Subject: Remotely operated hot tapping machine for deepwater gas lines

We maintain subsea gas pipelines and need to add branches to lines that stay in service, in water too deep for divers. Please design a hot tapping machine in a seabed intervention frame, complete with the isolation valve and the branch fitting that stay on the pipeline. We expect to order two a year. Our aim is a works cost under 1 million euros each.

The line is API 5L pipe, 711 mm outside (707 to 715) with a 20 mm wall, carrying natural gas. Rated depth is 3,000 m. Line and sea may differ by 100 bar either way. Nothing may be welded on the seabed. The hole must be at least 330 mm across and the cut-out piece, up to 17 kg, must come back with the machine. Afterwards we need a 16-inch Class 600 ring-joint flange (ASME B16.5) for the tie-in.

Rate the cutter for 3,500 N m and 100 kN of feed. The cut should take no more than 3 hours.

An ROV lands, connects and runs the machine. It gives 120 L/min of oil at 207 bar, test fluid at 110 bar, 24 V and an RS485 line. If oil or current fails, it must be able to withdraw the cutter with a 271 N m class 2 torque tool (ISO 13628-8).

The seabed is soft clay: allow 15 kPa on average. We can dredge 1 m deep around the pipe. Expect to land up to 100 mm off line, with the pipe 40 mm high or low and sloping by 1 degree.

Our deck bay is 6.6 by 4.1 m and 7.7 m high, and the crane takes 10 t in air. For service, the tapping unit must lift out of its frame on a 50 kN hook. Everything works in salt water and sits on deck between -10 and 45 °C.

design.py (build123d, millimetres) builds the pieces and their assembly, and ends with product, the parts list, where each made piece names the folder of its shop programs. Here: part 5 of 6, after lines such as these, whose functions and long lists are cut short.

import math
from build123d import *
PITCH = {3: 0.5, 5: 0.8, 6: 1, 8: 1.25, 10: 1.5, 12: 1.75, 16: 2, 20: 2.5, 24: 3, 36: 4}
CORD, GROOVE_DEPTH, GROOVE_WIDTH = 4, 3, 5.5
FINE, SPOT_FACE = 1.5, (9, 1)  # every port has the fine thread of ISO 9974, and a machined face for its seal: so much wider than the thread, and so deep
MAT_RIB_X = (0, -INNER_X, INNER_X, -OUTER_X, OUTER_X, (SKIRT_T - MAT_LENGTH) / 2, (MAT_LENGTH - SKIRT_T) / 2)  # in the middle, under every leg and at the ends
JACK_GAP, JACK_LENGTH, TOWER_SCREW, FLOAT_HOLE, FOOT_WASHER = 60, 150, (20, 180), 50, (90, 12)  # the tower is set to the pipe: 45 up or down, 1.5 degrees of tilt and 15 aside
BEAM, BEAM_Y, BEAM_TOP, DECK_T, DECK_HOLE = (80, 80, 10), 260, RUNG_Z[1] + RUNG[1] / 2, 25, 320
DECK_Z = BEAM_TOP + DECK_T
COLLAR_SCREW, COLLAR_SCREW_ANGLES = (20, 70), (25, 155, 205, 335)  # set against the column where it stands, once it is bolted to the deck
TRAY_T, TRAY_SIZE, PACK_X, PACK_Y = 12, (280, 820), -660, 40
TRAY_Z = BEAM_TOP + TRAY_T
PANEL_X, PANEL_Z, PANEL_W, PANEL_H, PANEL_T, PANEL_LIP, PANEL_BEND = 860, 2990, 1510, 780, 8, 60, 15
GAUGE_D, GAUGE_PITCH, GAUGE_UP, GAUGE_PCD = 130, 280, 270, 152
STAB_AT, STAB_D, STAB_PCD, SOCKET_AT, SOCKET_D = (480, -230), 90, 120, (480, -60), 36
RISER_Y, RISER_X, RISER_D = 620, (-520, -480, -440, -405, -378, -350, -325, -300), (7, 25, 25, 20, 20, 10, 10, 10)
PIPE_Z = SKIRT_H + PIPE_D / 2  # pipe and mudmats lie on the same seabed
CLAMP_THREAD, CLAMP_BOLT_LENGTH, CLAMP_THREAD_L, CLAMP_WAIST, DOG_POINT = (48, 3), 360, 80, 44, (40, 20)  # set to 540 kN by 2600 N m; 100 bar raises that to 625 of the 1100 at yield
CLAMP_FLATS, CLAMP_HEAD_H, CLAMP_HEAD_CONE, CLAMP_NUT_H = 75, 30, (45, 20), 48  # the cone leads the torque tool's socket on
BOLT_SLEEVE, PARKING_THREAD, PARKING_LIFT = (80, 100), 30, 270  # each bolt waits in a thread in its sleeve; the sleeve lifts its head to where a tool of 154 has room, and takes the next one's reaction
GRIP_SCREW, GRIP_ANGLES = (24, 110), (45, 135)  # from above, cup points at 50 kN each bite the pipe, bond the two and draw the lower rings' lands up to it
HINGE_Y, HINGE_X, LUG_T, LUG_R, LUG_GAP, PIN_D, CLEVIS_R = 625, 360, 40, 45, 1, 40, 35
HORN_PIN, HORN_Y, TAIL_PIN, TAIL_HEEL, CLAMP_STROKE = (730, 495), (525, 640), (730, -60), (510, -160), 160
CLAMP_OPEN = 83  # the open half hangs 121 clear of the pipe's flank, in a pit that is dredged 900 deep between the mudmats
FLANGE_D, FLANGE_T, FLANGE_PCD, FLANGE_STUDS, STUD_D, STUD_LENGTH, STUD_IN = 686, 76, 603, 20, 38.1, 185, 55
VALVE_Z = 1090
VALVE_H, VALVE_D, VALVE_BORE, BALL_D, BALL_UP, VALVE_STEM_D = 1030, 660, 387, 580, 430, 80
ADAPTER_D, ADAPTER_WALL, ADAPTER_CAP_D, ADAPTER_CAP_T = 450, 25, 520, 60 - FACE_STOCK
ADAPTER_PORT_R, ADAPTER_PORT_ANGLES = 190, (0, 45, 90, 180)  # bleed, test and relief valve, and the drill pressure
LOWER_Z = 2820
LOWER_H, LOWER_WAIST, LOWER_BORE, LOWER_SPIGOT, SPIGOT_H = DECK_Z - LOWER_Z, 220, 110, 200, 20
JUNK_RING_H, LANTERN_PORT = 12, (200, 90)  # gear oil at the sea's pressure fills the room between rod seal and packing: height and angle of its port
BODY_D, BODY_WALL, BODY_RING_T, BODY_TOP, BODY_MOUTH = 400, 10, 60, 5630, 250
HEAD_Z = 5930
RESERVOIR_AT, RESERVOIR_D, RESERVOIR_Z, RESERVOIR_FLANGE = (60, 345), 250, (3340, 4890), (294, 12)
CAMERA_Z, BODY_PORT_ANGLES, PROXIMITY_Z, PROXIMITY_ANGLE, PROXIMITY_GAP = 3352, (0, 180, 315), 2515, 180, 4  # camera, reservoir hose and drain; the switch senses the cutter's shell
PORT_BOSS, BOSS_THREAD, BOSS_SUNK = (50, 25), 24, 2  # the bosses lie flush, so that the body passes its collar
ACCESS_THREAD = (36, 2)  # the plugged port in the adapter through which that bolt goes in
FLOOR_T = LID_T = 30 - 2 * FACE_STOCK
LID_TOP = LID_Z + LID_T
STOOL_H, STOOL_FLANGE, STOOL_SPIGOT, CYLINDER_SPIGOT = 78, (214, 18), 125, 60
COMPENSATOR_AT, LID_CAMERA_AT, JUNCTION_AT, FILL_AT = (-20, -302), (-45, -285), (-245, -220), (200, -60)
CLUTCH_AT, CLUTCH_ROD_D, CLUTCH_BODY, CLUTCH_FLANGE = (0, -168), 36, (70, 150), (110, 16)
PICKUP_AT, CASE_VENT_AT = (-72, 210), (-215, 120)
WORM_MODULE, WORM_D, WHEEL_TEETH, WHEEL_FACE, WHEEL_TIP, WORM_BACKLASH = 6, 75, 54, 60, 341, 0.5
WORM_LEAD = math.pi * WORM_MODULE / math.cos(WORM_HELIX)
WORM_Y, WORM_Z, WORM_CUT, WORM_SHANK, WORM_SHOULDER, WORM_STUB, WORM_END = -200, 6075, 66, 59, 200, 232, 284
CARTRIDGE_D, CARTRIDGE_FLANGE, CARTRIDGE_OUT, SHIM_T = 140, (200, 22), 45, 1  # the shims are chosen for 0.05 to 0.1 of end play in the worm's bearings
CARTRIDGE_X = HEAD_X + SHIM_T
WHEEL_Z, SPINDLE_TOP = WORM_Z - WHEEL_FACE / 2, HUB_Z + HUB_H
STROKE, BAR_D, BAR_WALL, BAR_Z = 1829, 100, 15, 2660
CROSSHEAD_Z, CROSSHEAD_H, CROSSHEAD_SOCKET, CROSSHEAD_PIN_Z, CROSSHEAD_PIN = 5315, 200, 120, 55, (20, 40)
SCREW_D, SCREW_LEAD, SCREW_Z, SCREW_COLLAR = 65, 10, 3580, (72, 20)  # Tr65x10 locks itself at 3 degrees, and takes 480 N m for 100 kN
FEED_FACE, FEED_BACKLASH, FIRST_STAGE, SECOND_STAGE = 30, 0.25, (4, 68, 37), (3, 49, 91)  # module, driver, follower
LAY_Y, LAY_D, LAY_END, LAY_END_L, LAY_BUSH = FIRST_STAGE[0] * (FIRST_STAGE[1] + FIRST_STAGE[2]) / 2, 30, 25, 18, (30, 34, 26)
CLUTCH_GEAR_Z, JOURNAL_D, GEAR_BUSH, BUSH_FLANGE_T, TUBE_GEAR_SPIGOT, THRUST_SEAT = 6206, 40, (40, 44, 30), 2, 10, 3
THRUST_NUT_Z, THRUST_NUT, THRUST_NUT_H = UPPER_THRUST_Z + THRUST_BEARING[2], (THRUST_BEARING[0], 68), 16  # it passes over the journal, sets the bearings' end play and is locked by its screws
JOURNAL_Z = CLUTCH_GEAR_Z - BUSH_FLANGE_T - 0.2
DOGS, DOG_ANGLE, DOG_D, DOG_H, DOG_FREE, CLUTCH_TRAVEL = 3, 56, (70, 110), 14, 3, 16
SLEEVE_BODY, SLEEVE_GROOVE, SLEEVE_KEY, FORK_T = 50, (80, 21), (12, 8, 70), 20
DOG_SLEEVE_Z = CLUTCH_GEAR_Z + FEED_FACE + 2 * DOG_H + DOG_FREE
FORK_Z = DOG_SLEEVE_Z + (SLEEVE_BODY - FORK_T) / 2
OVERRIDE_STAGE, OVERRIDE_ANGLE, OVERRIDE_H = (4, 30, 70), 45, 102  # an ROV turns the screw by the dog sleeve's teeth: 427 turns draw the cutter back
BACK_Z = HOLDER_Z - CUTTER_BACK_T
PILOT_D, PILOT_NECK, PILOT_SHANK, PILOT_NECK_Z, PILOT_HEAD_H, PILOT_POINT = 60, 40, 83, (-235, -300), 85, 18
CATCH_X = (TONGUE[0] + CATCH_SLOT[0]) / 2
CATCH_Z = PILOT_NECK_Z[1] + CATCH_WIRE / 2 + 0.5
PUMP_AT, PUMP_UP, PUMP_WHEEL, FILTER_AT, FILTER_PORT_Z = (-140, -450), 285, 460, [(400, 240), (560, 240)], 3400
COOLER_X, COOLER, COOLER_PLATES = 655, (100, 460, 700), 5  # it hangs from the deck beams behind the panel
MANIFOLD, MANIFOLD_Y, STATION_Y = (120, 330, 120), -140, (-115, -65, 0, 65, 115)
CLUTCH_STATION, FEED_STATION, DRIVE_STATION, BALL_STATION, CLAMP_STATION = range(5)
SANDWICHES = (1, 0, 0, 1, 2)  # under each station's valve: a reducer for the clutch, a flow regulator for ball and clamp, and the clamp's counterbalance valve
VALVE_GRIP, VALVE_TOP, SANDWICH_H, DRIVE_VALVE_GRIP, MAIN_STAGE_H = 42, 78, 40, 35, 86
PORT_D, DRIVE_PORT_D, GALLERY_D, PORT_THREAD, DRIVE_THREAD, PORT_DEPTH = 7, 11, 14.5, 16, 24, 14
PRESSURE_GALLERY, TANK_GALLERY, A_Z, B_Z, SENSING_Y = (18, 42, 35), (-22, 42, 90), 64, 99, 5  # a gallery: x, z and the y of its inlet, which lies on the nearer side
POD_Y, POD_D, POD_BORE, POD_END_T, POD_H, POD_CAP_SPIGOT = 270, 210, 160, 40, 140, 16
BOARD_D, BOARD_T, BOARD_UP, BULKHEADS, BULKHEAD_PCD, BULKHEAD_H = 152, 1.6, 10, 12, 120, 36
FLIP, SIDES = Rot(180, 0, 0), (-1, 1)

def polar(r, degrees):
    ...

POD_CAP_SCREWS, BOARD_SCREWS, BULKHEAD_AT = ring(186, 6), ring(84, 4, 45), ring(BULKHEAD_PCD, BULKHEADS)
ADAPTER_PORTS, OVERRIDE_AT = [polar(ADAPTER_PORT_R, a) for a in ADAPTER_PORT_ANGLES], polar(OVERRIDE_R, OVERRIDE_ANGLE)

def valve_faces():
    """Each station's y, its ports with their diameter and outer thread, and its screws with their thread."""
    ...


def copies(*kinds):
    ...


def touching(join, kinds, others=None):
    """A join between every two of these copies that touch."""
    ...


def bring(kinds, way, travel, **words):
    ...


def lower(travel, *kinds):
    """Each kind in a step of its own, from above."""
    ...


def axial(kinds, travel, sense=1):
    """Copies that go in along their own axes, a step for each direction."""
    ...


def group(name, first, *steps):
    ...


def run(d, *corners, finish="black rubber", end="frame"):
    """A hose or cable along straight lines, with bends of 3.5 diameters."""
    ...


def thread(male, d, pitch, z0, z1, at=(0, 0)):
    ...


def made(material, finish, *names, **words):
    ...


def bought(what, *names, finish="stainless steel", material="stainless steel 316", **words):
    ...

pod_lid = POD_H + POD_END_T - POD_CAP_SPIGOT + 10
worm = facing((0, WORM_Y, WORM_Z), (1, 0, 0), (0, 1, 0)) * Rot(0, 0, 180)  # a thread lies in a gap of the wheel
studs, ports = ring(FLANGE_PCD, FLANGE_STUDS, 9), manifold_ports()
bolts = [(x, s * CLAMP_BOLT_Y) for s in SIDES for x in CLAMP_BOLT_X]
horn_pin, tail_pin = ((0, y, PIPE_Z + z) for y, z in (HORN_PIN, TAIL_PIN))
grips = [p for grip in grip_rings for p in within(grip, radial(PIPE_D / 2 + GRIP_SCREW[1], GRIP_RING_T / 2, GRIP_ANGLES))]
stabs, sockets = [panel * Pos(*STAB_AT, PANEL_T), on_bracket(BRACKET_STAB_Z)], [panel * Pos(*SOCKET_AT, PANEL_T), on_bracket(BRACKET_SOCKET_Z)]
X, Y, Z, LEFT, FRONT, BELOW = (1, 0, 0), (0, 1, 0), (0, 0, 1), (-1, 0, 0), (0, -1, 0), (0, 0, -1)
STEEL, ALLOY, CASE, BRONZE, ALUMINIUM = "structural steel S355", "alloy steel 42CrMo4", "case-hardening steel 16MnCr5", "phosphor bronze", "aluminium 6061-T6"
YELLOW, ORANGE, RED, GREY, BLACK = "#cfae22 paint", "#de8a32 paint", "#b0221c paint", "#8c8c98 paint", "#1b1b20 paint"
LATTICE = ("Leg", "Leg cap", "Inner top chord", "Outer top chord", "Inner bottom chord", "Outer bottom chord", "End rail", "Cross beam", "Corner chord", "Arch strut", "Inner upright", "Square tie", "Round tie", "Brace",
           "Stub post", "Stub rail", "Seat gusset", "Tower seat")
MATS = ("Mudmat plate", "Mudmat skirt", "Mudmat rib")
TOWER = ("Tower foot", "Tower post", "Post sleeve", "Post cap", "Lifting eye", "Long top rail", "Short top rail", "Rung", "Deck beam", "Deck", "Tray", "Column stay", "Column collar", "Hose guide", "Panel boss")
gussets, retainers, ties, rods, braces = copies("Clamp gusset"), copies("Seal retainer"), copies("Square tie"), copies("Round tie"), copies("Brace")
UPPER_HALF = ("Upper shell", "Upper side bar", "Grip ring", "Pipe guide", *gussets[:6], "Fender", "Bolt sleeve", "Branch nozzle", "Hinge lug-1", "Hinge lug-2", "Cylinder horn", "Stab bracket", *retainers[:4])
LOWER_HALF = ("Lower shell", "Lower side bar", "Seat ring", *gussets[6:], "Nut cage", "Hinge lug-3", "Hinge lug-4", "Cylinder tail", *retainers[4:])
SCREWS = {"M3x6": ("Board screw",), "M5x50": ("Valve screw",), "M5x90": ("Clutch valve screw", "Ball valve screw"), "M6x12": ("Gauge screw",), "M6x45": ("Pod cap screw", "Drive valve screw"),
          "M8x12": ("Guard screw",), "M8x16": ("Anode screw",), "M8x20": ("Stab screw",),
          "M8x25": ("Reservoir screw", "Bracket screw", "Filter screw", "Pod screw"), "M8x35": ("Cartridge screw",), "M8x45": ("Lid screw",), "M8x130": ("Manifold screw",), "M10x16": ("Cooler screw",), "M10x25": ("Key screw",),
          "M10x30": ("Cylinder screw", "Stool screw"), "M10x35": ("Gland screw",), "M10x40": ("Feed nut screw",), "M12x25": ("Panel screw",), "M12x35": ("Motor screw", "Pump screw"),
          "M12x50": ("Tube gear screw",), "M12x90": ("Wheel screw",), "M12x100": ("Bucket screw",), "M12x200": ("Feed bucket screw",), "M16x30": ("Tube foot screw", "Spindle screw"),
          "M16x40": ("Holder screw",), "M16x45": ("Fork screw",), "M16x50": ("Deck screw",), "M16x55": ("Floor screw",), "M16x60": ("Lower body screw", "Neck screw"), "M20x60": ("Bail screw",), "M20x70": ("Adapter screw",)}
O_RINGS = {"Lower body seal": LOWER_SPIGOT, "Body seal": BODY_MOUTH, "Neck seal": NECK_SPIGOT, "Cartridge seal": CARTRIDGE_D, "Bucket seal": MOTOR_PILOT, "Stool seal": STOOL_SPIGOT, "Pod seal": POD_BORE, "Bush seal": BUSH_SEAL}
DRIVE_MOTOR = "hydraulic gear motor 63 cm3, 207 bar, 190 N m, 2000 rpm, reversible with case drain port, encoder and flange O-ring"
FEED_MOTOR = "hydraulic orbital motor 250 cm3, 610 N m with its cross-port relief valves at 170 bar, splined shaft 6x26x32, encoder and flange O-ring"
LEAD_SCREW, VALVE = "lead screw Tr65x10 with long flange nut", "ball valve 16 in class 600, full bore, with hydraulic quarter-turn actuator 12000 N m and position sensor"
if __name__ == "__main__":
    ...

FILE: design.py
    CLUTCH_CYLINDER, CLAMP_CYLINDER = "hydraulic cylinder 50/36 x 16, through rod, 50 bar, with return spring 1 kN, position sensor and flange O-ring", "hydraulic cylinder 80/40 x 160, 207 bar, with clevises and position sensor"
    rubber, bearing_steel = dict(finish="black rubber", material="rubber NBR"), dict(finish="steel", material="bearing steel 100Cr6")
    geared_feed = SCREW_LEAD * (1 - FIRST_STAGE[1] / FIRST_STAGE[2] * SECOND_STAGE[1] / SECOND_STAGE[2])  # with the clutch in, the screw lags the tube: 0.104 mm a turn
    bolts_out, grips_eased = {f"clamp bolt {k + 1}": 360 * PARKING_LIFT / CLAMP_THREAD[1] for k in range(len(bolts))}, {f"grip screw {k + 1}": 360 * 2 for k in range(len(grips))}
    port_thread, plugs_out = (lambda d, length: dict(threads=[thread(True, d, FINE, 0, -length)])), {"stab plug": (stabs[1], 135), "sensor plug": (sockets[1], 25)}

    # Supply, all from the ROV:
    #   oil, 207 bar, 120 L/min: panel's stab > pump unit's motor
    #   test fluid, 110 bar: panel's stab > test valve > adapter; its pilot line opens the same valve to let the adapter down to the ROV
    #   own oil, 207 bar, 90 L/min: reservoir > pump > filter > manifold > five valves > drive motor 78 L/min, feed motor 23 L/min, clutch cylinder at 50 bar, and through the stab plug
    #     valve actuator 1.8 L/min and clamp cylinder 2.3 L/min; manifold > cooler > filter > reservoir. The cooler sheds the pump's whole 27 kW at 38 K over the sea
    #   gear oil, 0.5 bar over the sea: reservoir's second chamber > body > head and compensator; their 40 L make up for the bar's stroke (14 L), depth (8 L) and cold (5 L)
    #     and reservoir > barrier valve > the room between rod seal and packing: the rod seal bears only the difference of line and sea, and if it leaks the valve shuts and the packing holds
    #   24 V 1 A: panel's socket > J1 > fuse F1 > sensors, and regulator U1 > 5 V 0.1 A for controller U2, RS485 driver U3 and interlock U4 and U5
    #   24 V 2.5 A: panel's socket > J1 > fuse F2 > relay K1, which the topside stop switch holds in > eleven coils of 0.8 A, three at a time, switched by Q1 to Q11
    #     (J2 drive, J3 feed, J4 clutch, J5 valve, J6 clamp, J7 bleed). At a stop all five valves spring to neutral and the bleed valve shuts
    #   4 to 20 mA: J8 supply, return and motor pressure and oil temperature, J9 drill pressure; J10 proximity switch; J11 > sensor plug > valve and clamp sensors
    #   J12 > junction box > both motors' encoders, speed pickup, clutch sensor and camera; the bar camera goes straight to the panel's socket
    # U4 and U5 let the spindle run only with the dogs in; the dogs go in, the spindle run forward and the bar go down only with the ball open; and the ball shut only with the bar home.
    # The bleed valve lets out the 11 L that the bar displaces on its way to the pipe, and is shut before the cut; if it fails, the relief valve does so.
    port_x, port_y = PACK_X + MANIFOLD[0] / 2 - SPOT_FACE[1], [MANIFOLD_Y + y + face[0][1] for y, face, *_ in valve_faces()]
    valve_tops = [TRAY_Z + MANIFOLD[2] + VALVE_TOP + count * SANDWICH_H + MAIN_STAGE_H * (k == DRIVE_STATION) for k, count in enumerate(SANDWICHES)]
    barrel_z, lantern_z, sensing_y = PIPE_Z + HORN_PIN[1] - 190, LOWER_Z + LANTERN_PORT[0], MANIFOLD_Y + SENSING_Y
    port_z, pump_z, pump_x = (TRAY_Z + A_Z, TRAY_Z + B_Z), DECK_Z + PUMP_UP, (PUMP_AT[0] - 200, PUMP_AT[0] + 380)
    (supply_y, supply_z), (return_y, return_z) = ((MANIFOLD_Y + y, TRAY_Z + z) for _, z, y in (PRESSURE_GALLERY, TANK_GALLERY))
    stab_x, stab_y, stab_z, gauge_x, gauge_z = PANEL_X + PANEL_T - 150, STAB_AT[0], PANEL_Z + STAB_AT[1], PANEL_X + PANEL_T - 70, PANEL_Z + GAUGE_UP
    socket = (PANEL_X + PANEL_T - 60, SOCKET_AT[0], PANEL_Z + SOCKET_AT[1])
    (f1, filter_y), (f2, _) = FILTER_AT
    plugs = [(PACK_X + x, POD_Y + y) for x, y in BULKHEAD_AT]
    plug_z, junction_y = TRAY_Z + pod_lid + BULKHEAD_H, JUNCTION_AT[1] + 40
    test_x, test_y = ADAPTER_PORTS[1]
    (lead_x, lead_y, lead_z), (_, _, sensor_z) = stabs[1].position, sockets[1].position
    header_x, header_y, header_z = COOLER_X - COOLER[0] / 2 - 10, COOLER[1] / 2 - 40, BEAM_TOP - BEAM[1] - 110

    def riser(station, k, lane, z, *rest):
        x = RISER_X[lane]
        return run(RISER_D[lane], (port_x, port_y[station], port_z[k]), (x, port_y[station], port_z[k]), (x, RISER_Y, port_z[k]), (x, RISER_Y, z), *rest)

    def flying(station, k):
        x, spread, z = k * 11 - 514, lead_x - 55 - 30 * (station - BALL_STATION) - 15 * (1 - k), 2830 + 30 * station
        return run(10, (port_x, port_y[station], port_z[k]), (x, port_y[station], port_z[k]), (x, port_y[station], z), (spread, 380, z), (spread, 380, lead_z), (spread, lead_y + 30, lead_z), end="stab plug")

    def lead(plug, lift, *rest, **words):
        return run(7, (*plugs[plug], plug_z), (*plugs[plug], plug_z + lift), *rest, **words)

    def dropped(plug, lift, x, y, z, *rest, **words):
        return lead(plug, lift, (x, y, plug_z + lift), (x, y, z), *rest, **words)

    product = {
        "name": "Remote-controlled subsea hot tapping machine",
        "yearly": 2,
        "pieces": {
            **made(STEEL, "#b39a22 paint", *LATTICE), **made(STEEL, "#7d7020 paint", *MATS), **made(STEEL, YELLOW, *TOWER, "Foot washer", "ROV panel"),
            **made(STEEL, ORANGE, "Grab bar", "Adapter pipe", "Adapter cap", "Port boss", "Lower body", "Body foot ring", "Body tube", "Body top ring", "Head floor", "Head side wall", "Head end wall", "Head motor wall", "Bail lug", "Bearing cartridge"),
            **made(STEEL, YELLOW, "Top grab bar", folder="grab_bar"), **made(STEEL, GREY, "Guide cone", "Neck", "Head lid", "Lifting bail", "Bail cheek", "Motor stool", "Override housing"),
            **made(STEEL, RED, "Upper shell", "Lower shell", "Grip ring", "Seat ring", "Pipe guide", "Clamp gusset", "Fender", "Bolt sleeve", "Nut cage", "Hinge lug", "Cylinder horn", "Cylinder tail", "Seal retainer", "Stab bracket"),
            **made(STEEL, RED, "Upper side bar", "Lower side bar", folder="side_bar"),
            **made(STEEL, "blackened steel", "Clutch fork", "Cutter back", "Cutter shell"), **made("steel C45", "blackened steel", "Wheel hub", "Coupling", "Layshaft spacer"),
            **made(STEEL, "steel", "Spindle", "Drive tube"), **made("steel C45", "steel", "Long key"),
            **made(ALLOY, "chrome", "Boring bar", "Bar nose", "Clamp pin"), **made(ALLOY, "blackened steel", "Cutter holder", "Layshaft", "Pilot shank", "Feed coupling"),
            **made(ALLOY, "nickel", "Override stem", "Override pinion"), **made("tool steel O1", "blackened steel", "Pilot drill"), **made("brass C360", "brass", "Shear pin"),
            **made(CASE, "blackened steel", "Tube gear", "Cluster gear", "Cluster pinion", "Clutch gear", "Dog sleeve"), **made(BRONZE, "bronze", "Crosshead", "Tube foot", "Guide bush", "Junk ring", "Gland", "Override bush"),
            **made("stainless steel 316", "stainless steel", "Torque bucket", "Feed bucket", "Cartridge shim", "Wheel shim"), **made("stainless spring steel 301", "stainless steel", "Coupon catch"),
            **made(ALUMINIUM, "dark grey anodised aluminium", "Manifold", "Pod housing", "Pod cap"), **made("aluminium 5052-H32", GREY, "Guard hood", "Guard side"),
            **made("rubber NBR", "black rubber", "Hose cushion", "Reservoir saddle"), **made("FR4", "green", "Control board"),
            **{name: {"bought": f"ISO4762 {size}", "finish": "stainless steel", "material": "stainless steel 316"} for size, names in SCREWS.items() for name in names},
            **{name: {"bought": f"ORING {d - 2 * GROOVE_DEPTH}x{CORD}", **rubber} for name, d in O_RINGS.items()},
            "Floor dowel": {"bought": "ISO2338 8x30"}, "Wheel dowel": {"bought": "ISO2338 12x40"}, "Lid dowel": {"bought": "ISO2338 10x40"}, "Stem pin": {"bought": "ISO2338 10x50"}, "Crosshead pin": {"bought": "ISO2338 20x40"},
            "Spindle dowel": {"bought": "ISO2338 20x35"}, "Key dowel": {"bought": "ISO2338 12x24"}, "Pilot pin": {"bought": "ISO2338 12x55"}, "Coupling screw": {"bought": "ISO4026 M8x12"},
            "Retainer bolt": {"bought": "ISO4762 M20x130", "finish": "zinc steel", "material": ALLOY}, "Collar nut": {"bought": "ISO4032 M20", "finish": "stainless steel", "material": "stainless steel 316"},
            **bought("line pipe 28 in x 20 mm, API 5L X65", "Pipeline", finish="#6c6c82 paint", material=STEEL, prop=True),  # S355 stands for X65
            **bought("sacrificial anode, Al-Zn-In, bolt-on", "Anode", finish="aluminium", material=ALUMINIUM),
            **bought("subsea pressure gauge 0 to 250 bar, 130 mm, glycerine filled", "Pressure gauge", finish="#34343c paint", grams=1400),
            **bought("hot stab receptacle ISO 13628-8, four self-sealing ports", "Stab receptacle"), **bought("hot stab ISO 13628-8 with T-handle, four self-sealing ports, pressure balanced", "Stab plug"),
            **bought("wet-mate ROV plug with T-handle, 12 pins, 10 A", "Sensor plug"),
            **bought("wet-mate ROV socket, 12 pins, 10 A", "ROV socket", threads=[thread(True, SOCKET_D, 2, 0, -40)]), **bought("panel nut M36x2", "Socket nut", threads=[thread(False, SOCKET_D, 2, 0, 10)]),
            **bought(CLAMP_CYLINDER, "Clamp cylinder", finish=RED, material=STEEL, grams=11000), **bought(CLAMP_CYLINDER, "Clamp cylinder rod", finish="chrome", material=ALLOY, grams=5000),
            **bought("split sleeve seal set 28 in with anti-extrusion springs, one half", "Clamp seal", **rubber),
            **bought("captive waisted hexagon bolt M48x3 x 360 with dog point, A320 L7, PTFE coated", "Clamp bolt", finish=RED, material=ALLOY, threads=[thread(True, *CLAMP_THREAD, CLAMP_THREAD_L - CLAMP_BOLT_LENGTH, -CLAMP_BOLT_LENGTH)]),
            **bought("heavy hexagon nut M48x3, A194 grade 7, PTFE coated", "Clamp nut", finish=RED, material=ALLOY, threads=[thread(False, *CLAMP_THREAD, 0, CLAMP_NUT_H)]),
            **bought("forged self-reinforced branch outlet, 16 in on a run of 840, contoured and bevelled to order", "Branch nozzle", finish=RED, material=STEEL),
            **bought("hexagon set screw M20x70 with flat point", "Collar screw", threads=[thread(True, 20, 2.5, 0, -COLLAR_SCREW[1])]),
            **bought("hexagon bolt M36x150, A320 L7, PTFE coated", "Jack screw", finish=YELLOW, material=ALLOY, threads=[thread(True, 36, 4, 0, -JACK_LENGTH)]),
            **bought("hexagon screw M20x180, threaded to the head, A320 L7, PTFE coated", "Tower screw", finish=YELLOW, material=ALLOY, threads=[thread(True, 20, 2.5, 0, -TOWER_SCREW[1])]),
            **bought("hexagon set screw M24x110 with cup point, A320 L7, PTFE coated", "Grip screw", finish=RED, material=ALLOY, threads=[thread(True, 24, 3, 0, -GRIP_SCREW[1])]),
            **bought(VALVE, "Valve body", finish=ORANGE, material=STEEL, grams=1250000, threads=[thread(False, STUD_D, 3.175, VALVE_H, VALVE_H - STUD_IN - 5, at) for at in studs]),
            **bought(VALVE, "Valve ball", grams=330000), **bought("ring gasket R65", "Ring gasket"),
            **bought("stud bolt 1-1/2-8UN x 185, A320 L7, PTFE coated", "Flange stud", finish="#4a3526 paint", material=ALLOY, threads=[thread(True, STUD_D, 3.175, 0, STUD_LENGTH)]),
            **bought("guide stud 1-1/2-8UN x 185 with bullet nose, A320 L7, PTFE coated", "Guide stud", finish="#4a3526 paint", material=ALLOY, threads=[thread(True, STUD_D, 3.175, 0, STUD_LENGTH - 10)]),
            **bought("heavy hexagon nut 1-1/2-8UN, PTFE coated", "Flange nut", finish="#4a3526 paint", material=ALLOY, threads=[thread(False, STUD_D, 3.175, 0, 37)]),
            **bought("weld neck flange ASME B16.5, 16 in class 600, ring joint, with its hub bevelled to order for 450 x 25 tube", "Adapter flange", finish="#8a5424 paint", material=STEEL),
            **bought("subsea solenoid poppet valve 2/2, shut without current and tight both ways, 400 bar, 10 L/min, 24 V 0.8 A, with gauge port, M16x1.5 and O-ring", "Bleed valve", **port_thread(PORT_THREAD, 11)),
            **bought("pilot-operated check valve, 400 bar, M16x1.5 with O-ring", "Test valve", **port_thread(PORT_THREAD, 11)),
            **bought("subsea relief valve, set to 130 bar, reseating at 115, 10 L/min, M16x1.5 with O-ring", "Relief valve", **port_thread(PORT_THREAD, 11)),
            **bought("subsea vent check valve, opens at 2 bar, M16x1.5 with O-ring", "Vent valve", **port_thread(PORT_THREAD, 11)),
            **bought("subsea check valve, 400 bar, opens inward at 0.2 bar and relieves outward at 140 bar, M16x1.5 with O-ring", "Barrier valve", **port_thread(PORT_THREAD, 11)),
            **bought("inductive proximity switch M24x1.5 with O-ring, 8 mm range, 24 V, 500 bar", "Proximity switch", **port_thread(BOSS_THREAD, 36)),
            **bought("gear tooth speed sensor M16x1.5 with O-ring, 24 V, 500 bar", "Speed pickup", **port_thread(PORT_THREAD, 60)),
            **bought("subsea pressure transmitter 400 bar with temperature output, 4 to 20 mA, M16x1.5 with O-ring", "Pressure transmitter", **port_thread(PORT_THREAD, 11)),
            **bought("subsea camera with lamp, window nose M24x1.5 and O-ring, 24 V 5 W", "Bar camera", grams=900, **port_thread(BOSS_THREAD, PORT_BOSS[1])),
            **bought("subsea camera with lamp and foot, 24 V 5 W", "Clutch camera", finish=BLACK, grams=900),
            **bought("double-acting chevron packing set 100 x 125 x 45, PTFE and NBR", "Packing", **rubber), **bought("O-ring of 4 mm cord, vulcanised to length", "Lid seal", **rubber),
            **bought("double lip shaft seal 55 x 72 x 8", "Stem seal", **rubber), **bought("double-acting rotary rod seal 100 x 112 x 8, 300 bar", "Rod seal", **rubber), **bought("rod wiper 100 x 108 x 5", "Wiper", **rubber),
            **bought("twin compensated oil reservoir, 15 L of hydraulic oil and 35 L of gear oil, 0.5 bar", "Reservoir", finish=ORANGE, material=ALUMINIUM, grams=75000),
            **bought("coated stainless steel band 50 x 0.8 with buckle", "Reservoir band", finish=BLACK, flexible=True), **bought("stainless steel band 50 x 0.8 with buckle", "Column strap", finish=GREY, flexible=True),
            **bought("spring-loaded pressure compensator 5 L, 0.5 bar, with hollow stem M24x1.5 and O-ring", "Compensator", finish=ORANGE, material=ALUMINIUM, grams=11000, threads=[thread(True, BOSS_THREAD, FINE, 0, FLOOR_T - 4)]),
            **bought("oil-filled subsea junction box, six ways", "Junction box", finish=BLACK, material=ALUMINIUM, grams=12000),
            **bought("worm, module 6, one start, case-hardened and ground, with its ends machined to order", "Worm", finish="steel", material=CASE),
            **bought("throated worm wheel rim, module 6, 54 teeth, spun-cast CuSn12Ni, matched to its worm and bored to order", "Worm wheel", finish="bronze", material=BRONZE),
            **bought("tapered roller bearing 30310, 50 x 110 x 29", "Worm bearing cone", "Worm bearing cup", **bearing_steel),
            **bought("tapered roller bearing 32028, 140 x 210 x 45", "Spindle bearing cone", "Spindle bearing cup", **bearing_steel),
            **bought("cylindrical roller thrust bearing 81209, 45 x 73 x 20", "Thrust shaft washer", "Thrust housing washer", **bearing_steel),
            **bought("self-locking bearing nut KM28, M140x2", "Spindle nut", finish="steel", material="steel C45", threads=[thread(False, 140, 2, 0, 22)]),

            **bought("precision lock nut M45x1.5 with locking screws", "Thrust nut", finish="steel", material="steel C45", threads=[thread(False, THRUST_NUT[0], 1.5, 0, THRUST_NUT_H)]),
            **{name: {"bought": f"parallel key DIN 6885 A {size}", "finish": "steel", "material": "steel C45"} for name, size in (("Coupling key", "10x8x40"), ("Hub key", "32x18x100"), ("Sleeve key", "12x8x70"))},
            **{name: {"bought": f"bronze plain bearing bush {size}", "finish": "bronze", "material": BRONZE} for name, size in (("Screw bush", "45x50x30"), ("Cluster bush", "30x34x26, flanged"), ("Clutch gear bush", "40x44x30, flanged"))},
            **{name: {"bought": f"circlip DIN 471 {size}", "finish": "blackened steel", "material": "spring steel", "flexible": True} for name, size in (("Circlip", "40x1.75"), ("Stem clip", "55x2"))},
            **{name: {"bought": f"stainless circlip {size}", "finish": "stainless steel", "material": "stainless spring steel 301", "flexible": True} for name, size in (("Pin clip", "DIN 471 40x1.75"), ("Bush clip", "DIN 472 125x4"))},
            **bought(DRIVE_MOTOR, "Drive motor", finish=ORANGE, material="ductile iron", grams=14000), **bought(DRIVE_MOTOR, "Drive motor shaft", finish="steel", material=CASE),
            **bought(FEED_MOTOR, "Feed motor", finish=GREY, material="ductile iron", grams=15000), **bought(FEED_MOTOR, "Feed motor shaft", finish="steel", material=CASE),
            **bought(LEAD_SCREW, "Feed screw", finish="steel", material=ALLOY, threads=[thread(True, THRUST_NUT[0], 1.5, THRUST_NUT_Z - 3 - SCREW_Z, JOURNAL_Z - SCREW_Z)]),
            **bought(LEAD_SCREW, "Feed nut", finish="bronze", material=BRONZE),
            **bought(CLUTCH_CYLINDER, "Clutch cylinder", finish=BLACK, grams=4500), **bought(CLUTCH_CYLINDER, "Clutch rod", material="stainless steel 420", grams=2000, threads=[thread(False, 16, 2, 0, 28)]),
            **bought("carbide cutting tip 15 x 8 x 30", "Wide tip", finish="dark grey", material="carbide"), **bought("carbide cutting tip 8 x 8 x 31", "Narrow tip", finish="dark grey", material="carbide"),
            **bought("ROV-driven hydraulic motor and pressure-compensated pump unit with relief valve, 90 L/min, 207 bar", "Pump unit", finish=BLACK, material="ductile iron", grams=160000),
            **bought("oil filter 10 micron, 100 L/min, 250 bar", "Oil filter", finish="#2c2c34 paint", material=ALUMINIUM, grams=4500),
            **bought("sea water plate cooler for oil, 3.2 m2, 700 W/K, 90 L/min, 16 bar", "Oil cooler", finish="#2c2c34 paint", grams=45000),
            **bought("subsea proportional solenoid valve NG6, 4/3, spring centred with A and B open to tank, 30 L/min, 24 V 0.8 A", "Solenoid valve", finish=BLACK, material="ductile iron", grams=2200),
            **bought("subsea pilot-operated proportional solenoid valve NG10, 4/3, spring centred with A and B open to tank, 85 L/min at 10 bar, 24 V 0.8 A", "Drive valve", finish=BLACK, material="ductile iron", grams=7500),
            **bought("pressure-compensated flow regulator sandwich valve NG6 in P, 0.5 to 8 L/min", "Flow regulator", finish=BLACK, material="ductile iron", grams=1200),
            **bought("counterbalance sandwich valve NG6 in A, set to 200 bar, pilot ratio 3", "Counterbalance valve", finish=BLACK, material="ductile iron", grams=1400),
            **bought("subsea solenoid valve NG6, 4/3, spring centred with all ports shut, 24 V 0.8 A", "Actuator valve", finish=BLACK, material="ductile iron", grams=2000),
            **bought("subsea solenoid valve NG6, 4/3, spring centred with A and B open to tank, 24 V 0.8 A", "Clutch valve", finish=BLACK, material="ductile iron", grams=2000),
            **bought("pressure reducing sandwich valve NG6, set to 50 bar", "Reducing valve", finish=BLACK, material="ductile iron", grams=1200),
            **bought("port plug M16x1.5 with O-ring", "Port plug", **port_thread(PORT_THREAD, 12)), **bought("drain plug M24x1.5 with O-ring", "Drain plug", **port_thread(BOSS_THREAD, 24)),
            **bought("port plug M36x2 with O-ring, 400 bar", "Access plug", threads=[thread(True, *ACCESS_THREAD, 0, -22)]),
            **bought("stack of shim rings DIN 988, 32 x 45, 4 high", "Coupling shim", finish="steel", material="spring steel"),
            **bought("long cap screw of a valve stack's bolt kit, M5 x 130, A4-80", "Clamp valve screw", threads=[thread(True, 5, PITCH[5], -108, -130)]),
            **bought("bonded seal washer M16, 16.7 x 24 x 1.5", "Floor screw seal"), **bought("bonded seal washer M20, 20.7 x 28 x 1.5", "Bail screw seal"),
            **bought("subsea bulkhead connector M12x1.5 with O-ring, 10 pins, 5 A", "Bulkhead connector", grams=60, **port_thread(12, 14)),
            **bought("hexagon spacer M3x10, male and female", "Board spacer", threads=[thread(True, 3, 0.5, 0, -6), thread(False, 3, 0.5, BOARD_UP, BOARD_UP - 7)]),
        },
        "bodies": {
            "frame": ["Mudmat plate-1"],
            "drive tube": copies("Spindle", "Spindle bearing cone", "Spindle nut", "Wheel hub", "Hub key", "Wheel shim", "Worm wheel", "Wheel screw", "Wheel dowel", "Tube gear", "Tube gear screw", "Screw bush", "Thrust housing washer",
                                 "Drive tube", "Spindle screw", "Spindle dowel", "Long key", "Key screw", "Key dowel", "Tube foot", "Tube foot screw"),
            "bar": copies("Boring bar", "Bar nose", "Crosshead", "Crosshead pin", "Feed nut", "Feed nut screw", "Cutter holder", "Holder screw", "Retainer bolt", "Cutter back", "Cutter shell", "Wide tip", "Narrow tip",
                          "Pilot shank", "Pilot drill", "Pilot pin"),
            "worm": copies("Worm", "Worm bearing cone", "Coupling", "Coupling screw", "Coupling key", "Drive motor shaft", "Override stem", "Stem pin"),
            "screw": copies("Feed screw", "Thrust shaft washer", "Thrust nut", "Circlip", "Sleeve key", "Coupling shim", "Feed coupling", "Feed motor shaft"),
            "override bush": copies("Override bush"), "override": copies("Override pinion", "Stem clip"), "stab plug": copies("Stab plug"), "sensor plug": copies("Sensor plug"),
            "cluster": copies("Cluster gear", "Cluster pinion", "Shear pin", "Cluster bush"), "clutch gear": copies("Clutch gear", "Clutch gear bush"), "dog sleeve": copies("Dog sleeve"), "fork": copies("Clutch rod", "Clutch fork", "Fork screw"),
            "catch 1": ["Coupon catch-1"], "catch 2": ["Coupon catch-2"], "ball": copies("Valve ball"),
            "clamp half": copies(*LOWER_HALF, "Clamp nut", "Clamp seal-2", "Clamp pin-4", "Pin clip-4"), "clamp barrel": copies("Clamp cylinder"), "clamp rod": copies("Clamp cylinder rod"),
            **{name: [f"Clamp bolt-{k + 1}"] for k, name in enumerate(bolts_out)}, **{name: [f"Grip screw-{k + 1}"] for k, name in enumerate(grips_eased)},
        },
        # Cap screws are A4-80, the retainer bolt 10.9, all set with threadlocker. Bearings are drawn as two plain rings, and hoses without their end fittings
        "joins": [
            *touching("weld", (*LATTICE, *MATS, "Guide cone")), *touching("weld", (*TOWER, "Top grab bar")), *touching("weld", ["ROV panel"], ["Grab bar"]),
            *touching("weld", UPPER_HALF), *touching("weld", LOWER_HALF), ["Branch nozzle-1", "Valve body-1", "weld"],
            *touching("weld", ("Adapter flange", "Adapter pipe", "Adapter cap")), *touching("weld", ("Body foot ring", "Body tube", "Body top ring")),
            *touching("weld", ["Port boss"], ["Body tube"]),
            *touching("weld", ("Head floor", "Head side wall", "Head end wall", "Head motor wall", "Bail lug")), *touching("weld", ("Head lid", "Lifting bail", "Bail cheek")), *touching("weld", ("Guard hood", "Guard side")),
            ["Bar nose-1", "Boring bar-1", "weld"], ["Cutter back-1", "Cutter shell-1", "weld"],
            *[[tip, "Cutter shell-1", "solder"] for tip in copies("Wide tip", "Narrow tip")],  # the tips are silver brazed by torch, then ground to one height and diameter on the holder's register
            ["Clamp seal-1", "Upper shell-1", "glue"], ["Clamp seal-2", "Lower shell-1", "glue"], ["Reservoir saddle-1", "Body tube-1", "glue"],
            ["Reservoir band-1", "Reservoir-1", "tie"], *([band, "Body tube-1", "tie"] for band in copies("Reservoir band", "Column strap")),  # each band is drawn tight through a buckle
            *touching("press", ["Hose cushion"], ["Hose guide"]), *touching("press", ["Wheel dowel"], ["Wheel hub"]), *touching("press", ["Spindle dowel"], ["Spindle"]), *touching("press", ["Key dowel"], ["Long key"]),
            *touching("press", ["Spindle bearing cone"], ["Spindle"]), *touching("press", ["Spindle bearing cup"], ["Neck"]), *touching("press", ["Worm bearing cone"], ["Worm"]),
            *touching("press", ["Worm bearing cup"], ["Bearing cartridge"]), *touching("press", ["Cluster bush"], ["Cluster gear"]), *touching("press", ["Crosshead pin"], ["Boring bar"]),
            *touching("press", ["Floor dowel"], ["Neck"]), *touching("press", ["Lid dowel"], ["Head end wall", "Head motor wall"]),
            ["Clutch gear bush-1", "Clutch gear-1", "press"], ["Screw bush-1", "Tube gear-1", "press"], ["Guide bush-1", "Lower body-1", "press"], ["Layshaft-1", "Head floor-1", "press"],
            ["Stem pin-1", "Override stem-1", "press"], ["Pilot pin-1", "Pilot shank-1", "press"], *touching("press", ["Shear pin"], ["Cluster gear", "Cluster pinion"]), *touching("press", ["Stem seal"], ["Torque bucket", "Feed bucket"]),
        ],
        "joints": [
            {"name": "spindle", "type": "hinge", "on": "frame", "moves": "drive tube", "at": [0, 0, HEAD_Z - SPIGOT_H], "axis": BELOW},
            {"name": "feed", "type": "slide", "on": "drive tube", "moves": "bar", "at": [0, 0, CROSSHEAD_Z], "axis": BELOW, "range": [0, STROKE]},
            {"name": "clutch", "type": "slide", "on": "frame", "moves": "fork", "at": [*CLUTCH_AT, LID_TOP], "axis": BELOW, "range": [0, CLUTCH_TRAVEL]},
            {"name": "valve", "type": "hinge", "on": "frame", "moves": "ball", "at": [0, -VALVE_D / 2, VALVE_Z + BALL_UP], "axis": Y, "range": [0, 90]},
            {"name": "clamp", "type": "hinge", "on": "frame", "moves": "clamp half", "at": [0, HINGE_Y, PIPE_Z], "axis": X, "range": [0, CLAMP_OPEN], "after": bolts_out | grips_eased},
            {"name": "worm", "type": "hinge", "on": "frame", "moves": "worm", "at": [0, WORM_Y, WORM_Z], "axis": X},
            {"name": "feed screw", "type": "hinge", "on": "drive tube", "moves": "screw", "at": [0, 0, SPINDLE_TOP], "axis": Z},
            {"name": "cluster", "type": "hinge", "on": "frame", "moves": "cluster", "at": [0, LAY_Y, SPINDLE_TOP], "axis": BELOW},
            {"name": "clutch gear", "type": "hinge", "on": "frame", "moves": "clutch gear", "at": [0, 0, CLUTCH_GEAR_Z], "axis": BELOW},
            {"name": "dog sleeve", "type": "slide", "on": "screw", "moves": "dog sleeve", "at": [0, 0, DOG_SLEEVE_Z], "axis": BELOW, "range": [0, CLUTCH_TRAVEL]},
            {"name": "clamp barrel", "type": "hinge", "on": "frame", "moves": "clamp barrel", "at": horn_pin, "axis": X},
            {"name": "clamp rod", "type": "slide", "on": "clamp barrel", "moves": "clamp rod", "at": horn_pin, "axis": Z, "range": [0, CLAMP_STROKE]},
            {"name": "override bush", "type": "hinge", "on": "frame", "moves": "override bush", "at": [*OVERRIDE_AT, LID_TOP], "axis": BELOW},
            {"name": "override", "type": "hinge", "on": "override bush", "moves": "override", "at": [*OVERRIDE_AT, LID_TOP], "axis": Z},
            *[{"name": name, "type": "slide", "on": "frame", "moves": name, "at": list(place.position), "axis": LEFT, "range": [0, travel], "comes_out": True} for name, (place, travel) in plugs_out.items()],
            *[{"name": f"catch {k + 1}", "type": "hinge", "on": "bar", "moves": f"catch {k + 1}", "at": [s * CATCH_X, 0, BACK_Z + CATCH_Z], "axis": [0, -s, 0], "slack": True} for k, s in enumerate((1, -1))],
            *[{"name": name, "type": "screw", "pitch": CLAMP_THREAD[1], "on": "clamp half", "moves": name, "at": [*at, PIPE_Z], "axis": Z, "range": [0, turns], "comes_out": True} for (name, turns), at in zip(bolts_out.items(), bolts)],
            *[{"name": name, "type": "screw", "pitch": PITCH[24], "on": "frame", "moves": name, "at": list(at.position), "axis": list(at.z_axis.direction), "range": [0, 360 * 33], "comes_out": True}
              for name, at in zip(grips_eased, grips)],
        ],
        "stops": [{"joint": "feed", "at": STROKE, "between": ["Crosshead-1", "Tube foot-1"]}, {"joint": "feed", "at": 0, "between": ["Feed nut-1", "Spindle-1"]}],
        "loops": [{"between": ["clamp rod", "clamp half"], "at": tail_pin, "axis": X}, {"between": ["fork", "dog sleeve"], "type": "slot", "along": Y, "at": [0, 0, FORK_Z + FORK_T / 2], "axis": Z}],
        # With the clutch in, the clutch gear turns the screw too, and the feed motor freewheels; with it out, the spindle stands and the feed motor or the override turns the screw.
        "couples": [
            {"follows": "worm", "drive": "spindle", "ratio": WHEEL_TEETH, "between": ["Worm-1", "Worm wheel-1"]},
            {"follows": "feed screw", "drive": "feed", "ratio": 360 / SCREW_LEAD, "between": ["Feed screw-1", "Feed nut-1"], "unit": True},
            {"follows": "cluster", "drive": "spindle", "ratio": -FIRST_STAGE[1] / FIRST_STAGE[2], "between": ["Cluster gear-1", "Tube gear-1"]},
            {"follows": "clutch gear", "drive": "cluster", "ratio": -SECOND_STAGE[1] / SECOND_STAGE[2], "between": ["Clutch gear-1", "Cluster pinion-1"]},
            *[{"follows": part, "drive": drive, "ratio": -OVERRIDE_STAGE[2] / OVERRIDE_STAGE[1], "between": ["Override pinion-1", "Dog sleeve-1"]} for part, drive in (("override bush", "spindle"), ("override", "feed screw"))],
        ],
        "drives": [
            {"joint": "spindle", "by": ["Drive motor-1", "Drive motor shaft-1"], "rated": 3500, "peak": 6000, "speed": 130},
            {"joint": "feed", "by": ["Feed motor-1", "Feed motor shaft-1"], "rated": 100000, "peak": 125000, "speed": 15, "with": "spindle"},
            {"joint": "clutch", "by": ["Clutch cylinder-1", "Clutch rod-1"], "rated": 3700, "peak": 5700, "speed": 20},
            {"joint": "valve", "by": ["Valve body-1", "Valve ball-1"], "rated": 12000, "peak": 12000, "speed": 3},
            {"joint": "clamp", "by": ["Clamp cylinder-1", "Clamp cylinder rod-1"], "rated": 6600, "peak": 10000, "speed": 4},
        ],
        "tools": [{"on": "Pilot drill-1", "at": [0, 0, BACK_Z + PILOT_NECK_Z[1] - PILOT_HEAD_H - PILOT_POINT], "payload_kg": 17}],  # the coupon
        "cables": [
            *[run(22, (stab_x, stab_y + s * 16, stab_z - 22), (540 - s * 16, stab_y + s * 16, stab_z - 22), (540 - s * 16, PUMP_AT[1] + s * 50, stab_z - 22), (-460, PUMP_AT[1] + s * 50, stab_z - 22),
                  (-460, PUMP_AT[1] + s * 50, pump_z), (pump_x[0], PUMP_AT[1] + s * 50, pump_z)) for s in SIDES],
            *[run(10, (stab_x, stab_y + s * 25, stab_z + 10), (315 - s * 15, stab_y + s * 25, stab_z + 10), (315 - s * 15, stab_y + s * 25, LOWER_Z + 55 + s * 15), (315 - s * 15, test_y, LOWER_Z + 55 + s * 15),
                  (test_x + 18, test_y, LOWER_Z + 55 + s * 15)) for s in SIDES],
            *[flying(station, k) for station in (BALL_STATION, CLAMP_STATION) for k in (0, 1)],
            *[run(10, (s * 10 - 390, lead_y - STAB_D / 2, lead_z), (s * 10 - 390, s * 15 - 375, lead_z), (-70, s * 15 - 375, lead_z)) for s in SIDES],
            *[run(10, (s * 10 - 390, lead_y + STAB_D / 2, lead_z), (s * 10 - 390, HORN_PIN[0] - s * 10, lead_z), (s * 10 - 390, HORN_PIN[0] - s * 10, barrel_z + s * 80), (-49, HORN_PIN[0] - s * 10, barrel_z + s * 80),
                  end="clamp barrel") for s in SIDES],
            run(20, (pump_x[1], PUMP_AT[1] + 60, FILTER_PORT_Z), (f1, PUMP_AT[1] + 60, FILTER_PORT_Z), (f1, filter_y - 55, FILTER_PORT_Z)),
            run(20, (f1, filter_y + 55, FILTER_PORT_Z), (f1, 530, FILTER_PORT_Z), (f1, 530, 3080), (-480, 530, 3080), (-480, supply_y, 3080), (-480, supply_y, supply_z), (port_x, supply_y, supply_z)),
            run(20, (2 * PACK_X - port_x, return_y, return_z), (-830, return_y, return_z), (-830, return_y, header_z), (-440, return_y, header_z), (-440, -260, header_z), (380, -260, header_z), (480, -header_y, header_z), (header_x, -header_y, header_z)),
            run(20, (header_x, header_y, header_z), (500, header_y, header_z), (500, 35, header_z), (f2, 35, FILTER_PORT_Z), (f2, filter_y - 55, FILTER_PORT_Z)),
            run(20, (f2, filter_y + 55, FILTER_PORT_Z), (f2, 400, FILTER_PORT_Z), (f2, 400, 3560), (RESERVOIR_AT[0] + 112, 400, 3560)),
            run(25, (*RESERVOIR_AT, RESERVOIR_Z[0]), (*RESERVOIR_AT, 3100), (350, RESERVOIR_AT[1], 3100), (350, PUMP_AT[1] - 60, 3100), (350, PUMP_AT[1] - 60, FILTER_PORT_Z), (pump_x[1], PUMP_AT[1] - 60, FILTER_PORT_Z)),
            run(32, (BOSS_SUNK - BODY_D / 2, 0, CAMERA_Z), (-325, 0, CAMERA_Z), (-325, RESERVOIR_AT[1], 3460), (RESERVOIR_AT[0] - RESERVOIR_D / 2, RESERVOIR_AT[1], 3460)),
            run(10, (0, RESERVOIR_AT[1], RESERVOIR_Z[0]), (0, RESERVOIR_AT[1], lantern_z), (0, LOWER_WAIST / 2 - SPOT_FACE[1] + 80, lantern_z)),
            *[riser(DRIVE_STATION, k, 1 + k, WORM_Z, (RISER_X[1 + k], WORM_Y + 66, WORM_Z)) for k in (0, 1)],
            run(RISER_D[7], (-460, WORM_Y, WORM_Z + 54), (-460, WORM_Y, 6200), (-460, 480, 6200), (RISER_X[7], 480, 6200), (RISER_X[7], RISER_Y, 6200), (RISER_X[7], RISER_Y, 3620), (RESERVOIR_AT[0], RISER_Y, 3620),
                (RESERVOIR_AT[0], RESERVOIR_AT[1] + RESERVOIR_D / 2, 3620)),
            *[riser(FEED_STATION, k, 3 + k, z, (0, RISER_Y, z), (0, 66, z)) for k, z in enumerate((LID_TOP + STOOL_H + 140, LID_TOP + STOOL_H + 100))],
            *[riser(CLUTCH_STATION, k, 5 + k, z, (-105, RISER_Y, z), (-105, CLUTCH_AT[1], z), (CLUTCH_AT[0] - CLUTCH_BODY[0] / 2, CLUTCH_AT[1], z)) for k, z in enumerate((LID_TOP + 120, LID_TOP + 55))],
            run(6, (gauge_x, GAUGE_PITCH, gauge_z), (660, GAUGE_PITCH, gauge_z), (660, filter_y, 3425), (f2 + 45, filter_y, 3425)),
            run(6, (gauge_x, 0, gauge_z), (480, 0, gauge_z), (480, filter_y, 3425), (f1 + 45, filter_y, 3425)),
            run(6, (gauge_x, -GAUGE_PITCH, gauge_z), (520, -GAUGE_PITCH, gauge_z), (520, -120, gauge_z), (520, -120, LOWER_Z + 40), (300, 0, LOWER_Z + 40), (ADAPTER_PORT_R + 22, 0, LOWER_Z + 40)),
            dropped(0, 70, -545, 385, 3300, (-500, 385, 3270), (-500, stab_y, 3270), (-500, stab_y, socket[2]), socket),
            *[dropped(1 + k, 220 - 20 * station, PACK_X, MANIFOLD_Y + STATION_Y[station], valve_tops[station]) for k, station in enumerate((DRIVE_STATION, FEED_STATION, CLUTCH_STATION, BALL_STATION, CLAMP_STATION))],
            dropped(6, 85, -560, 80, 3340, (-290, 80, 3340), (-290, 80, 3000), (-ADAPTER_PORT_R, -170, 3000), (ADAPTER_PORT_R, -170, 3000), (ADAPTER_PORT_R, 0, 3000), (ADAPTER_PORT_R, 0, LOWER_Z + 130)),
            *[dropped(7, 50 + 15 * k, PACK_X + x, 135 + 15 * k, TRAY_Z + z, (PACK_X + x, MANIFOLD_Y + MANIFOLD[1] / 2 + 79, TRAY_Z + z)) for k, (x, z, _) in enumerate((PRESSURE_GALLERY, TANK_GALLERY))],
            dropped(7, 35, -770, 60, 3330, (-850, 60, 3330), (-850, sensing_y, port_z[0]), (PACK_X - MANIFOLD[0] / 2 - 79, sensing_y, port_z[0])),
            dropped(8, 40, -560, 110, 3340, (-290, 110, 3340), (-290, 110, 2970), (-ADAPTER_PORT_R, 0, 2970), (-ADAPTER_PORT_R, 0, LOWER_Z + 80)),
            dropped(9, 55, -545, 140, 3340, (-425, 140, 3340), (-425, 140, PROXIMITY_Z), (*polar(425, PROXIMITY_ANGLE), PROXIMITY_Z), (*polar(ADAPTER_D / 2 - BOSS_SUNK + 60, PROXIMITY_ANGLE), PROXIMITY_Z)),
            dropped(10, 70, -560, 160, 3325, (-508, 190, 3325), (-508, 190, 3040), (-450, 190, 2950), (-450, 190, sensor_z + 250), (lead_x - 70, lead_y, sensor_z + 150), (lead_x - 70, lead_y, sensor_z + 22), end="sensor plug"),
            dropped(11, 85, -545, 170, 3340, (-490, 170, 3340), (-490, 460, 3340), (RISER_X[0], RISER_Y, 3340), (RISER_X[0], RISER_Y, 6420), (RISER_X[0], -60, 6420), (-370, -60, 6420), (-370, junction_y, 6420)),
            run(7, (JUNCTION_AT[0] - 170, WORM_Y, 6420), (-620, WORM_Y, 6420), (-620, WORM_Y, WORM_Z), (-CARTRIDGE_X - CARTRIDGE_OUT - 220, WORM_Y, WORM_Z)),
            run(7, (-225, junction_y, 6520), (-225, 300, 6520), (-90, 300, 6520), (-90, 300, 6730), (-90, 0, 6730), (0, 0, 6730), (0, 0, LID_TOP + STOOL_H + 250)),
            run(7, (-245, junction_y, 6505), (-245, 320, 6505), (PICKUP_AT[0], 320, 6505), (*PICKUP_AT, 6505), (*PICKUP_AT, LID_TOP + 45)),
            run(7, (-265, junction_y, 6450), (-265, -20, 6450), (-125, -20, 6450), (-125, LID_CAMERA_AT[1], 6450), (LID_CAMERA_AT[0] - 26, LID_CAMERA_AT[1], 6450)),
            run(7, (BODY_D / 2 - BOSS_SUNK + 130, 0, CAMERA_Z), (370, 0, CAMERA_Z), (370, 100, 3300), (370, 100, socket[2] + 10), (700, stab_y, socket[2] + 10), (*socket[:2], socket[2] + 10)),
            run(7, (-285, junction_y, 6495), (-285, 10, 6495), (-120, 10, 6495), (-120, -120, 6495), (CLUTCH_AT[0] - 32, CLUTCH_AT[1] + 14, 6495)),
            run(7, (lead_x + 60, lead_y - 6, sensor_z), (-355, lead_y - 6, sensor_z), (-355, -375, sensor_z), (-70, -375, sensor_z)),
            run(7, (lead_x + 60, lead_y + 6, sensor_z), (-355, lead_y + 6, sensor_z), (-355, HORN_PIN[0], sensor_z), (-355, HORN_PIN[0], barrel_z), (-50, HORN_PIN[0], barrel_z), end="clamp barrel"),
            *[run(4, (*at, TRAY_Z + pod_lid - 14), (*at, TRAY_Z + POD_END_T + BOARD_UP + BOARD_T), finish="red plastic") for at in plugs],
        ],
        "order": [
            *group("near mat", "Mudmat skirt-1", bring(copies("Mudmat rib")[:len(MAT_RIB_X)], Z, 60), lower(60, "Mudmat skirt-2", "Mudmat plate-1", "Mudmat plate-3")),
            *group("far mat", "Mudmat skirt-3", bring(copies("Mudmat rib")[len(MAT_RIB_X):], Z, 60), lower(60, "Mudmat skirt-4", "Mudmat plate-2", "Mudmat plate-4")),
            {"put": ["@near mat", "@far mat"]},
            *lower(1200, "Leg", ("End rail-1", "End rail-2"), "Inner bottom chord", "Outer bottom chord", copies("Corner chord")[:4], "Cross beam", ties[:4] + rods[:4] + braces[:4],
                   ["Inner upright"] + ties[4:8] + rods[4:20] + braces[4:20], "Arch strut", "Inner top chord", "Outer top chord", ("End rail-3", "End rail-4"), copies("Corner chord")[4:], ties[8:] + rods[20:] + braces[20:],
                   "Leg cap", "Guide cone", "Stub post", "Seat gusset", "Tower seat", ("Stub rail-1", "Stub rail-2"), ("Stub rail-3", "Stub rail-4")),
            *axial(copies("Anode")[:4], 60), *axial(copies("Anode screw")[:8], 25),

            *group("body", "Body tube", axial("Port boss", 30), bring("Body foot ring", BELOW, 30), lower(30, "Body top ring")),
            *group("bar", "Boring bar", bring("Bar nose", BELOW, 50), lower(140, "Crosshead"), axial("Crosshead pin", 50), lower(2000, ("Feed screw", "Feed nut")), lower(900, "Feed nut screw")),
            *group("neck", "Neck", bring("Body seal", BELOW, 20), lower(20, "Neck seal")),
            *group("works", "Drive tube", bring("Long key", BELOW, 2200), axial(("Key screw", "Key dowel"), 30), lower(70, "Spindle"), axial(("Spindle screw", "Spindle dowel"), 40),
                   lower(560, ("Spindle bearing cone-1", "Spindle bearing cup-1"), "@neck"),
                   lower(260, ("Spindle bearing cone-2", "Spindle bearing cup-2"), "Spindle nut"), bring("@bar", BELOW, 3000), bring("Tube foot", BELOW, 950), axial("Tube foot screw", 40)),
            *group("head", "Head floor", lower(60, "Head side wall", ("Head end wall", "Head motor wall")), lower(110, "Bail lug")),
            *group("wheel", "Wheel hub", lower(120, "Wheel shim", "Worm wheel", "Wheel screw", "Wheel dowel")),
            *group("tube gear", "Tube gear", lower(45, "Screw bush")),
            *group("cluster", "Cluster gear", lower(80, "Cluster pinion"), axial("Shear pin", 60), axial("Cluster bush", 35, -1)),
            *group("clutch gear", "Clutch gear", axial("Clutch gear bush", 35, -1)),
            *group("stool", "Motor stool", bring("Stool seal", BELOW, 20)),
            *group("override housing", "Override housing", axial("Bucket seal-3", 20, -1)), *group("feed bucket", "Feed bucket", axial("Stem seal-2", 15, -1), axial("Bucket seal-2", 20, -1)),
            *group("lid", "Head lid", lower(30, "Lifting bail"), bring("Bail cheek", X, 30), bring("Lid seal", BELOW, 10), lower(30, "Clutch camera"), lower(35, ("Bracket screw-3", "Bracket screw-4")),
                   lower(100, ("Clutch cylinder", "Clutch rod")), lower(40, "Cylinder screw"), bring("Clutch fork", BELOW, 30), axial("Fork screw", 50), bring("Dog sleeve", Y, 100),
                   lower(30, "@stool"), axial("Stool screw", 40), lower(160, "@override housing", "Override bush"), bring("Override pinion", BELOW, 320), lower(170, "Stem clip", "@feed bucket"), axial("Feed bucket screw", 360)),
            *group("motor cartridge", "Bearing cartridge-1", axial("Cartridge shim-1", 110, -1), axial("Cartridge seal-1", 100, -1)), *group("bucket cartridge", "Bearing cartridge-2", axial("Cartridge shim-2", 110, -1), axial("Cartridge seal-2", 100, -1)),
            *group("bucket", "Torque bucket", axial("Stem seal-1", 15, -1), axial("Bucket seal-1", 20, -1)),
            *group("drive motor", "Coupling", axial(("Drive motor", "Drive motor shaft"), 70), axial("Coupling screw", 20)),
            *group("guide bush", "Guide bush", bring("Rod seal", BELOW, 60), bring("Wiper", BELOW, 30)),
            *group("lower body", "Lower body", bring("Bush seal", BELOW, 50), bring("@guide bush", BELOW, 130), bring("Bush clip", BELOW, 20), bring("Lower body seal-1", BELOW, 20), lower(20, "Lower body seal-2"), lower(160, "Junk ring", "Packing", "Gland", "Gland screw")),
            *group("cutter", "Cutter shell", lower(30, "Cutter back"), bring(("Wide tip", "Narrow tip"), BELOW, 30), lower(30, "Cutter holder"), lower(110, "Holder screw")),
            *group("pilot", "Pilot shank", bring("Coupon catch", BELOW, 50), bring("Pilot drill", BELOW, 40), axial("Pilot pin", 65)),
            *group("adapter", "Adapter flange", lower(30, "Adapter pipe", "Adapter cap")),
            *group("panel", "ROV panel", axial("Grab bar", 30), axial(("Pressure gauge", "Stab receptacle-1", "ROV socket-1"), 160), axial(("Gauge screw", *copies("Stab screw")[:4]), 35), axial("Socket nut-1", 70)),
            *group("valve pack", "Manifold", lower(30, ("Solenoid valve", "Drive valve", "Reducing valve", "Counterbalance valve"), "Flow regulator", ("Clutch valve", "Actuator valve")),
                   axial(("Valve screw", "Clutch valve screw", "Ball valve screw", "Clamp valve screw", "Drive valve screw"), 140), axial((*copies("Port plug")[:2], *copies("Pressure transmitter")[:3]), 20)),
            *(step for k in range(1, 5) for step in group(f"collar screw {k}", f"Collar screw-{k}", axial(f"Collar nut-{k}", 70, -1))),
            *group("pod cap", "Pod cap", bring("Pod seal", BELOW, 20), lower(20, "Bulkhead connector")),
            *group("pod", "Pod housing", lower(110, "Board spacer", "Control board", "Board screw", "@pod cap", "Pod cap screw")),
            *group("guard", "Guard hood", bring("Guard side-1", LEFT, 20), bring("Guard side-2", X, 20)),
            *group("tower", "Tower foot", lower(30, "Tower post"), lower(110, "Jack screw"), *(bring(f"Rung-{k}", LEFT if k % 2 else X, 120) for k in range(1, 7)), lower(100, "Deck beam", "Deck", "Tray", "Column stay", "Column collar"),
                   bring("Hose guide", X, 30), lower(30, "Hose cushion"), bring("Panel boss", X, 30), lower(420, "Post sleeve"), lower(120, "Long top rail", "Short top rail", "Post cap", "Lifting eye"), axial("Top grab bar", 30),
                   lower(3500, "@body"), axial("Deck screw", 60), *(bring(f"@collar screw {k + 1}", [round(v, 4) for v in (*polar(1, a), 0)], 60) for k, a in enumerate(COLLAR_SCREW_ANGLES)),
                   lower(3500, "Reservoir"), axial("Reservoir screw", 35), lower(30, "Reservoir saddle"), [{"put": [band], "in_place": "wound"} for band in copies("Reservoir band", "Column strap")],
                   lower(4200, "@works"), axial("Neck screw", 70), lower(30, "Floor dowel"), lower(800, "@head"), lower(450, "Floor screw seal", "Floor screw"),
                   bring("Hub key", X, 30), lower(420, "@wheel", ("Thrust shaft washer-1", "Thrust housing washer-1"), "@tube gear", "Tube gear screw", ("Thrust shaft washer-2", "Thrust housing washer-2"), "Thrust nut",
                                                  "Layshaft", "@cluster", "Layshaft spacer", "@clutch gear", "Circlip"), bring("Sleeve key-1", X, 20), bring("Sleeve key-2", LEFT, 20),
                   bring("Worm", X, 600, lead=WORM_LEAD, at=[0, WORM_Y, WORM_Z]), *(axial((f"Worm bearing cone-{k}", f"Worm bearing cup-{k}"), 110) for k in (1, 2)),
                   bring("Coupling key", [round(v, 4) for v in worm.x_axis.direction], 12), axial("Override stem", 80), axial("Stem pin", 60),
                   bring("@motor cartridge", LEFT, 150), bring("@bucket cartridge", X, 260), axial("Cartridge screw", 55), bring("@bucket", X, 130), axial("Bucket screw", 230),
                   bring("@drive motor", LEFT, 130), lower(30, "Lid dowel"), lower(500, "@lid"), axial("Lid screw", 55), lower(70, "Bail screw seal", "Bail screw"), lower(700, "Coupling shim", "Feed coupling"),
                   lower(700, ("Feed motor", "Feed motor shaft")), axial("Motor screw", 45), lower(30, "Junction box"), lower(35, ("Bracket screw-1", "Bracket screw-2")), axial("Speed pickup", 135), axial("Compensator", 35, -1),
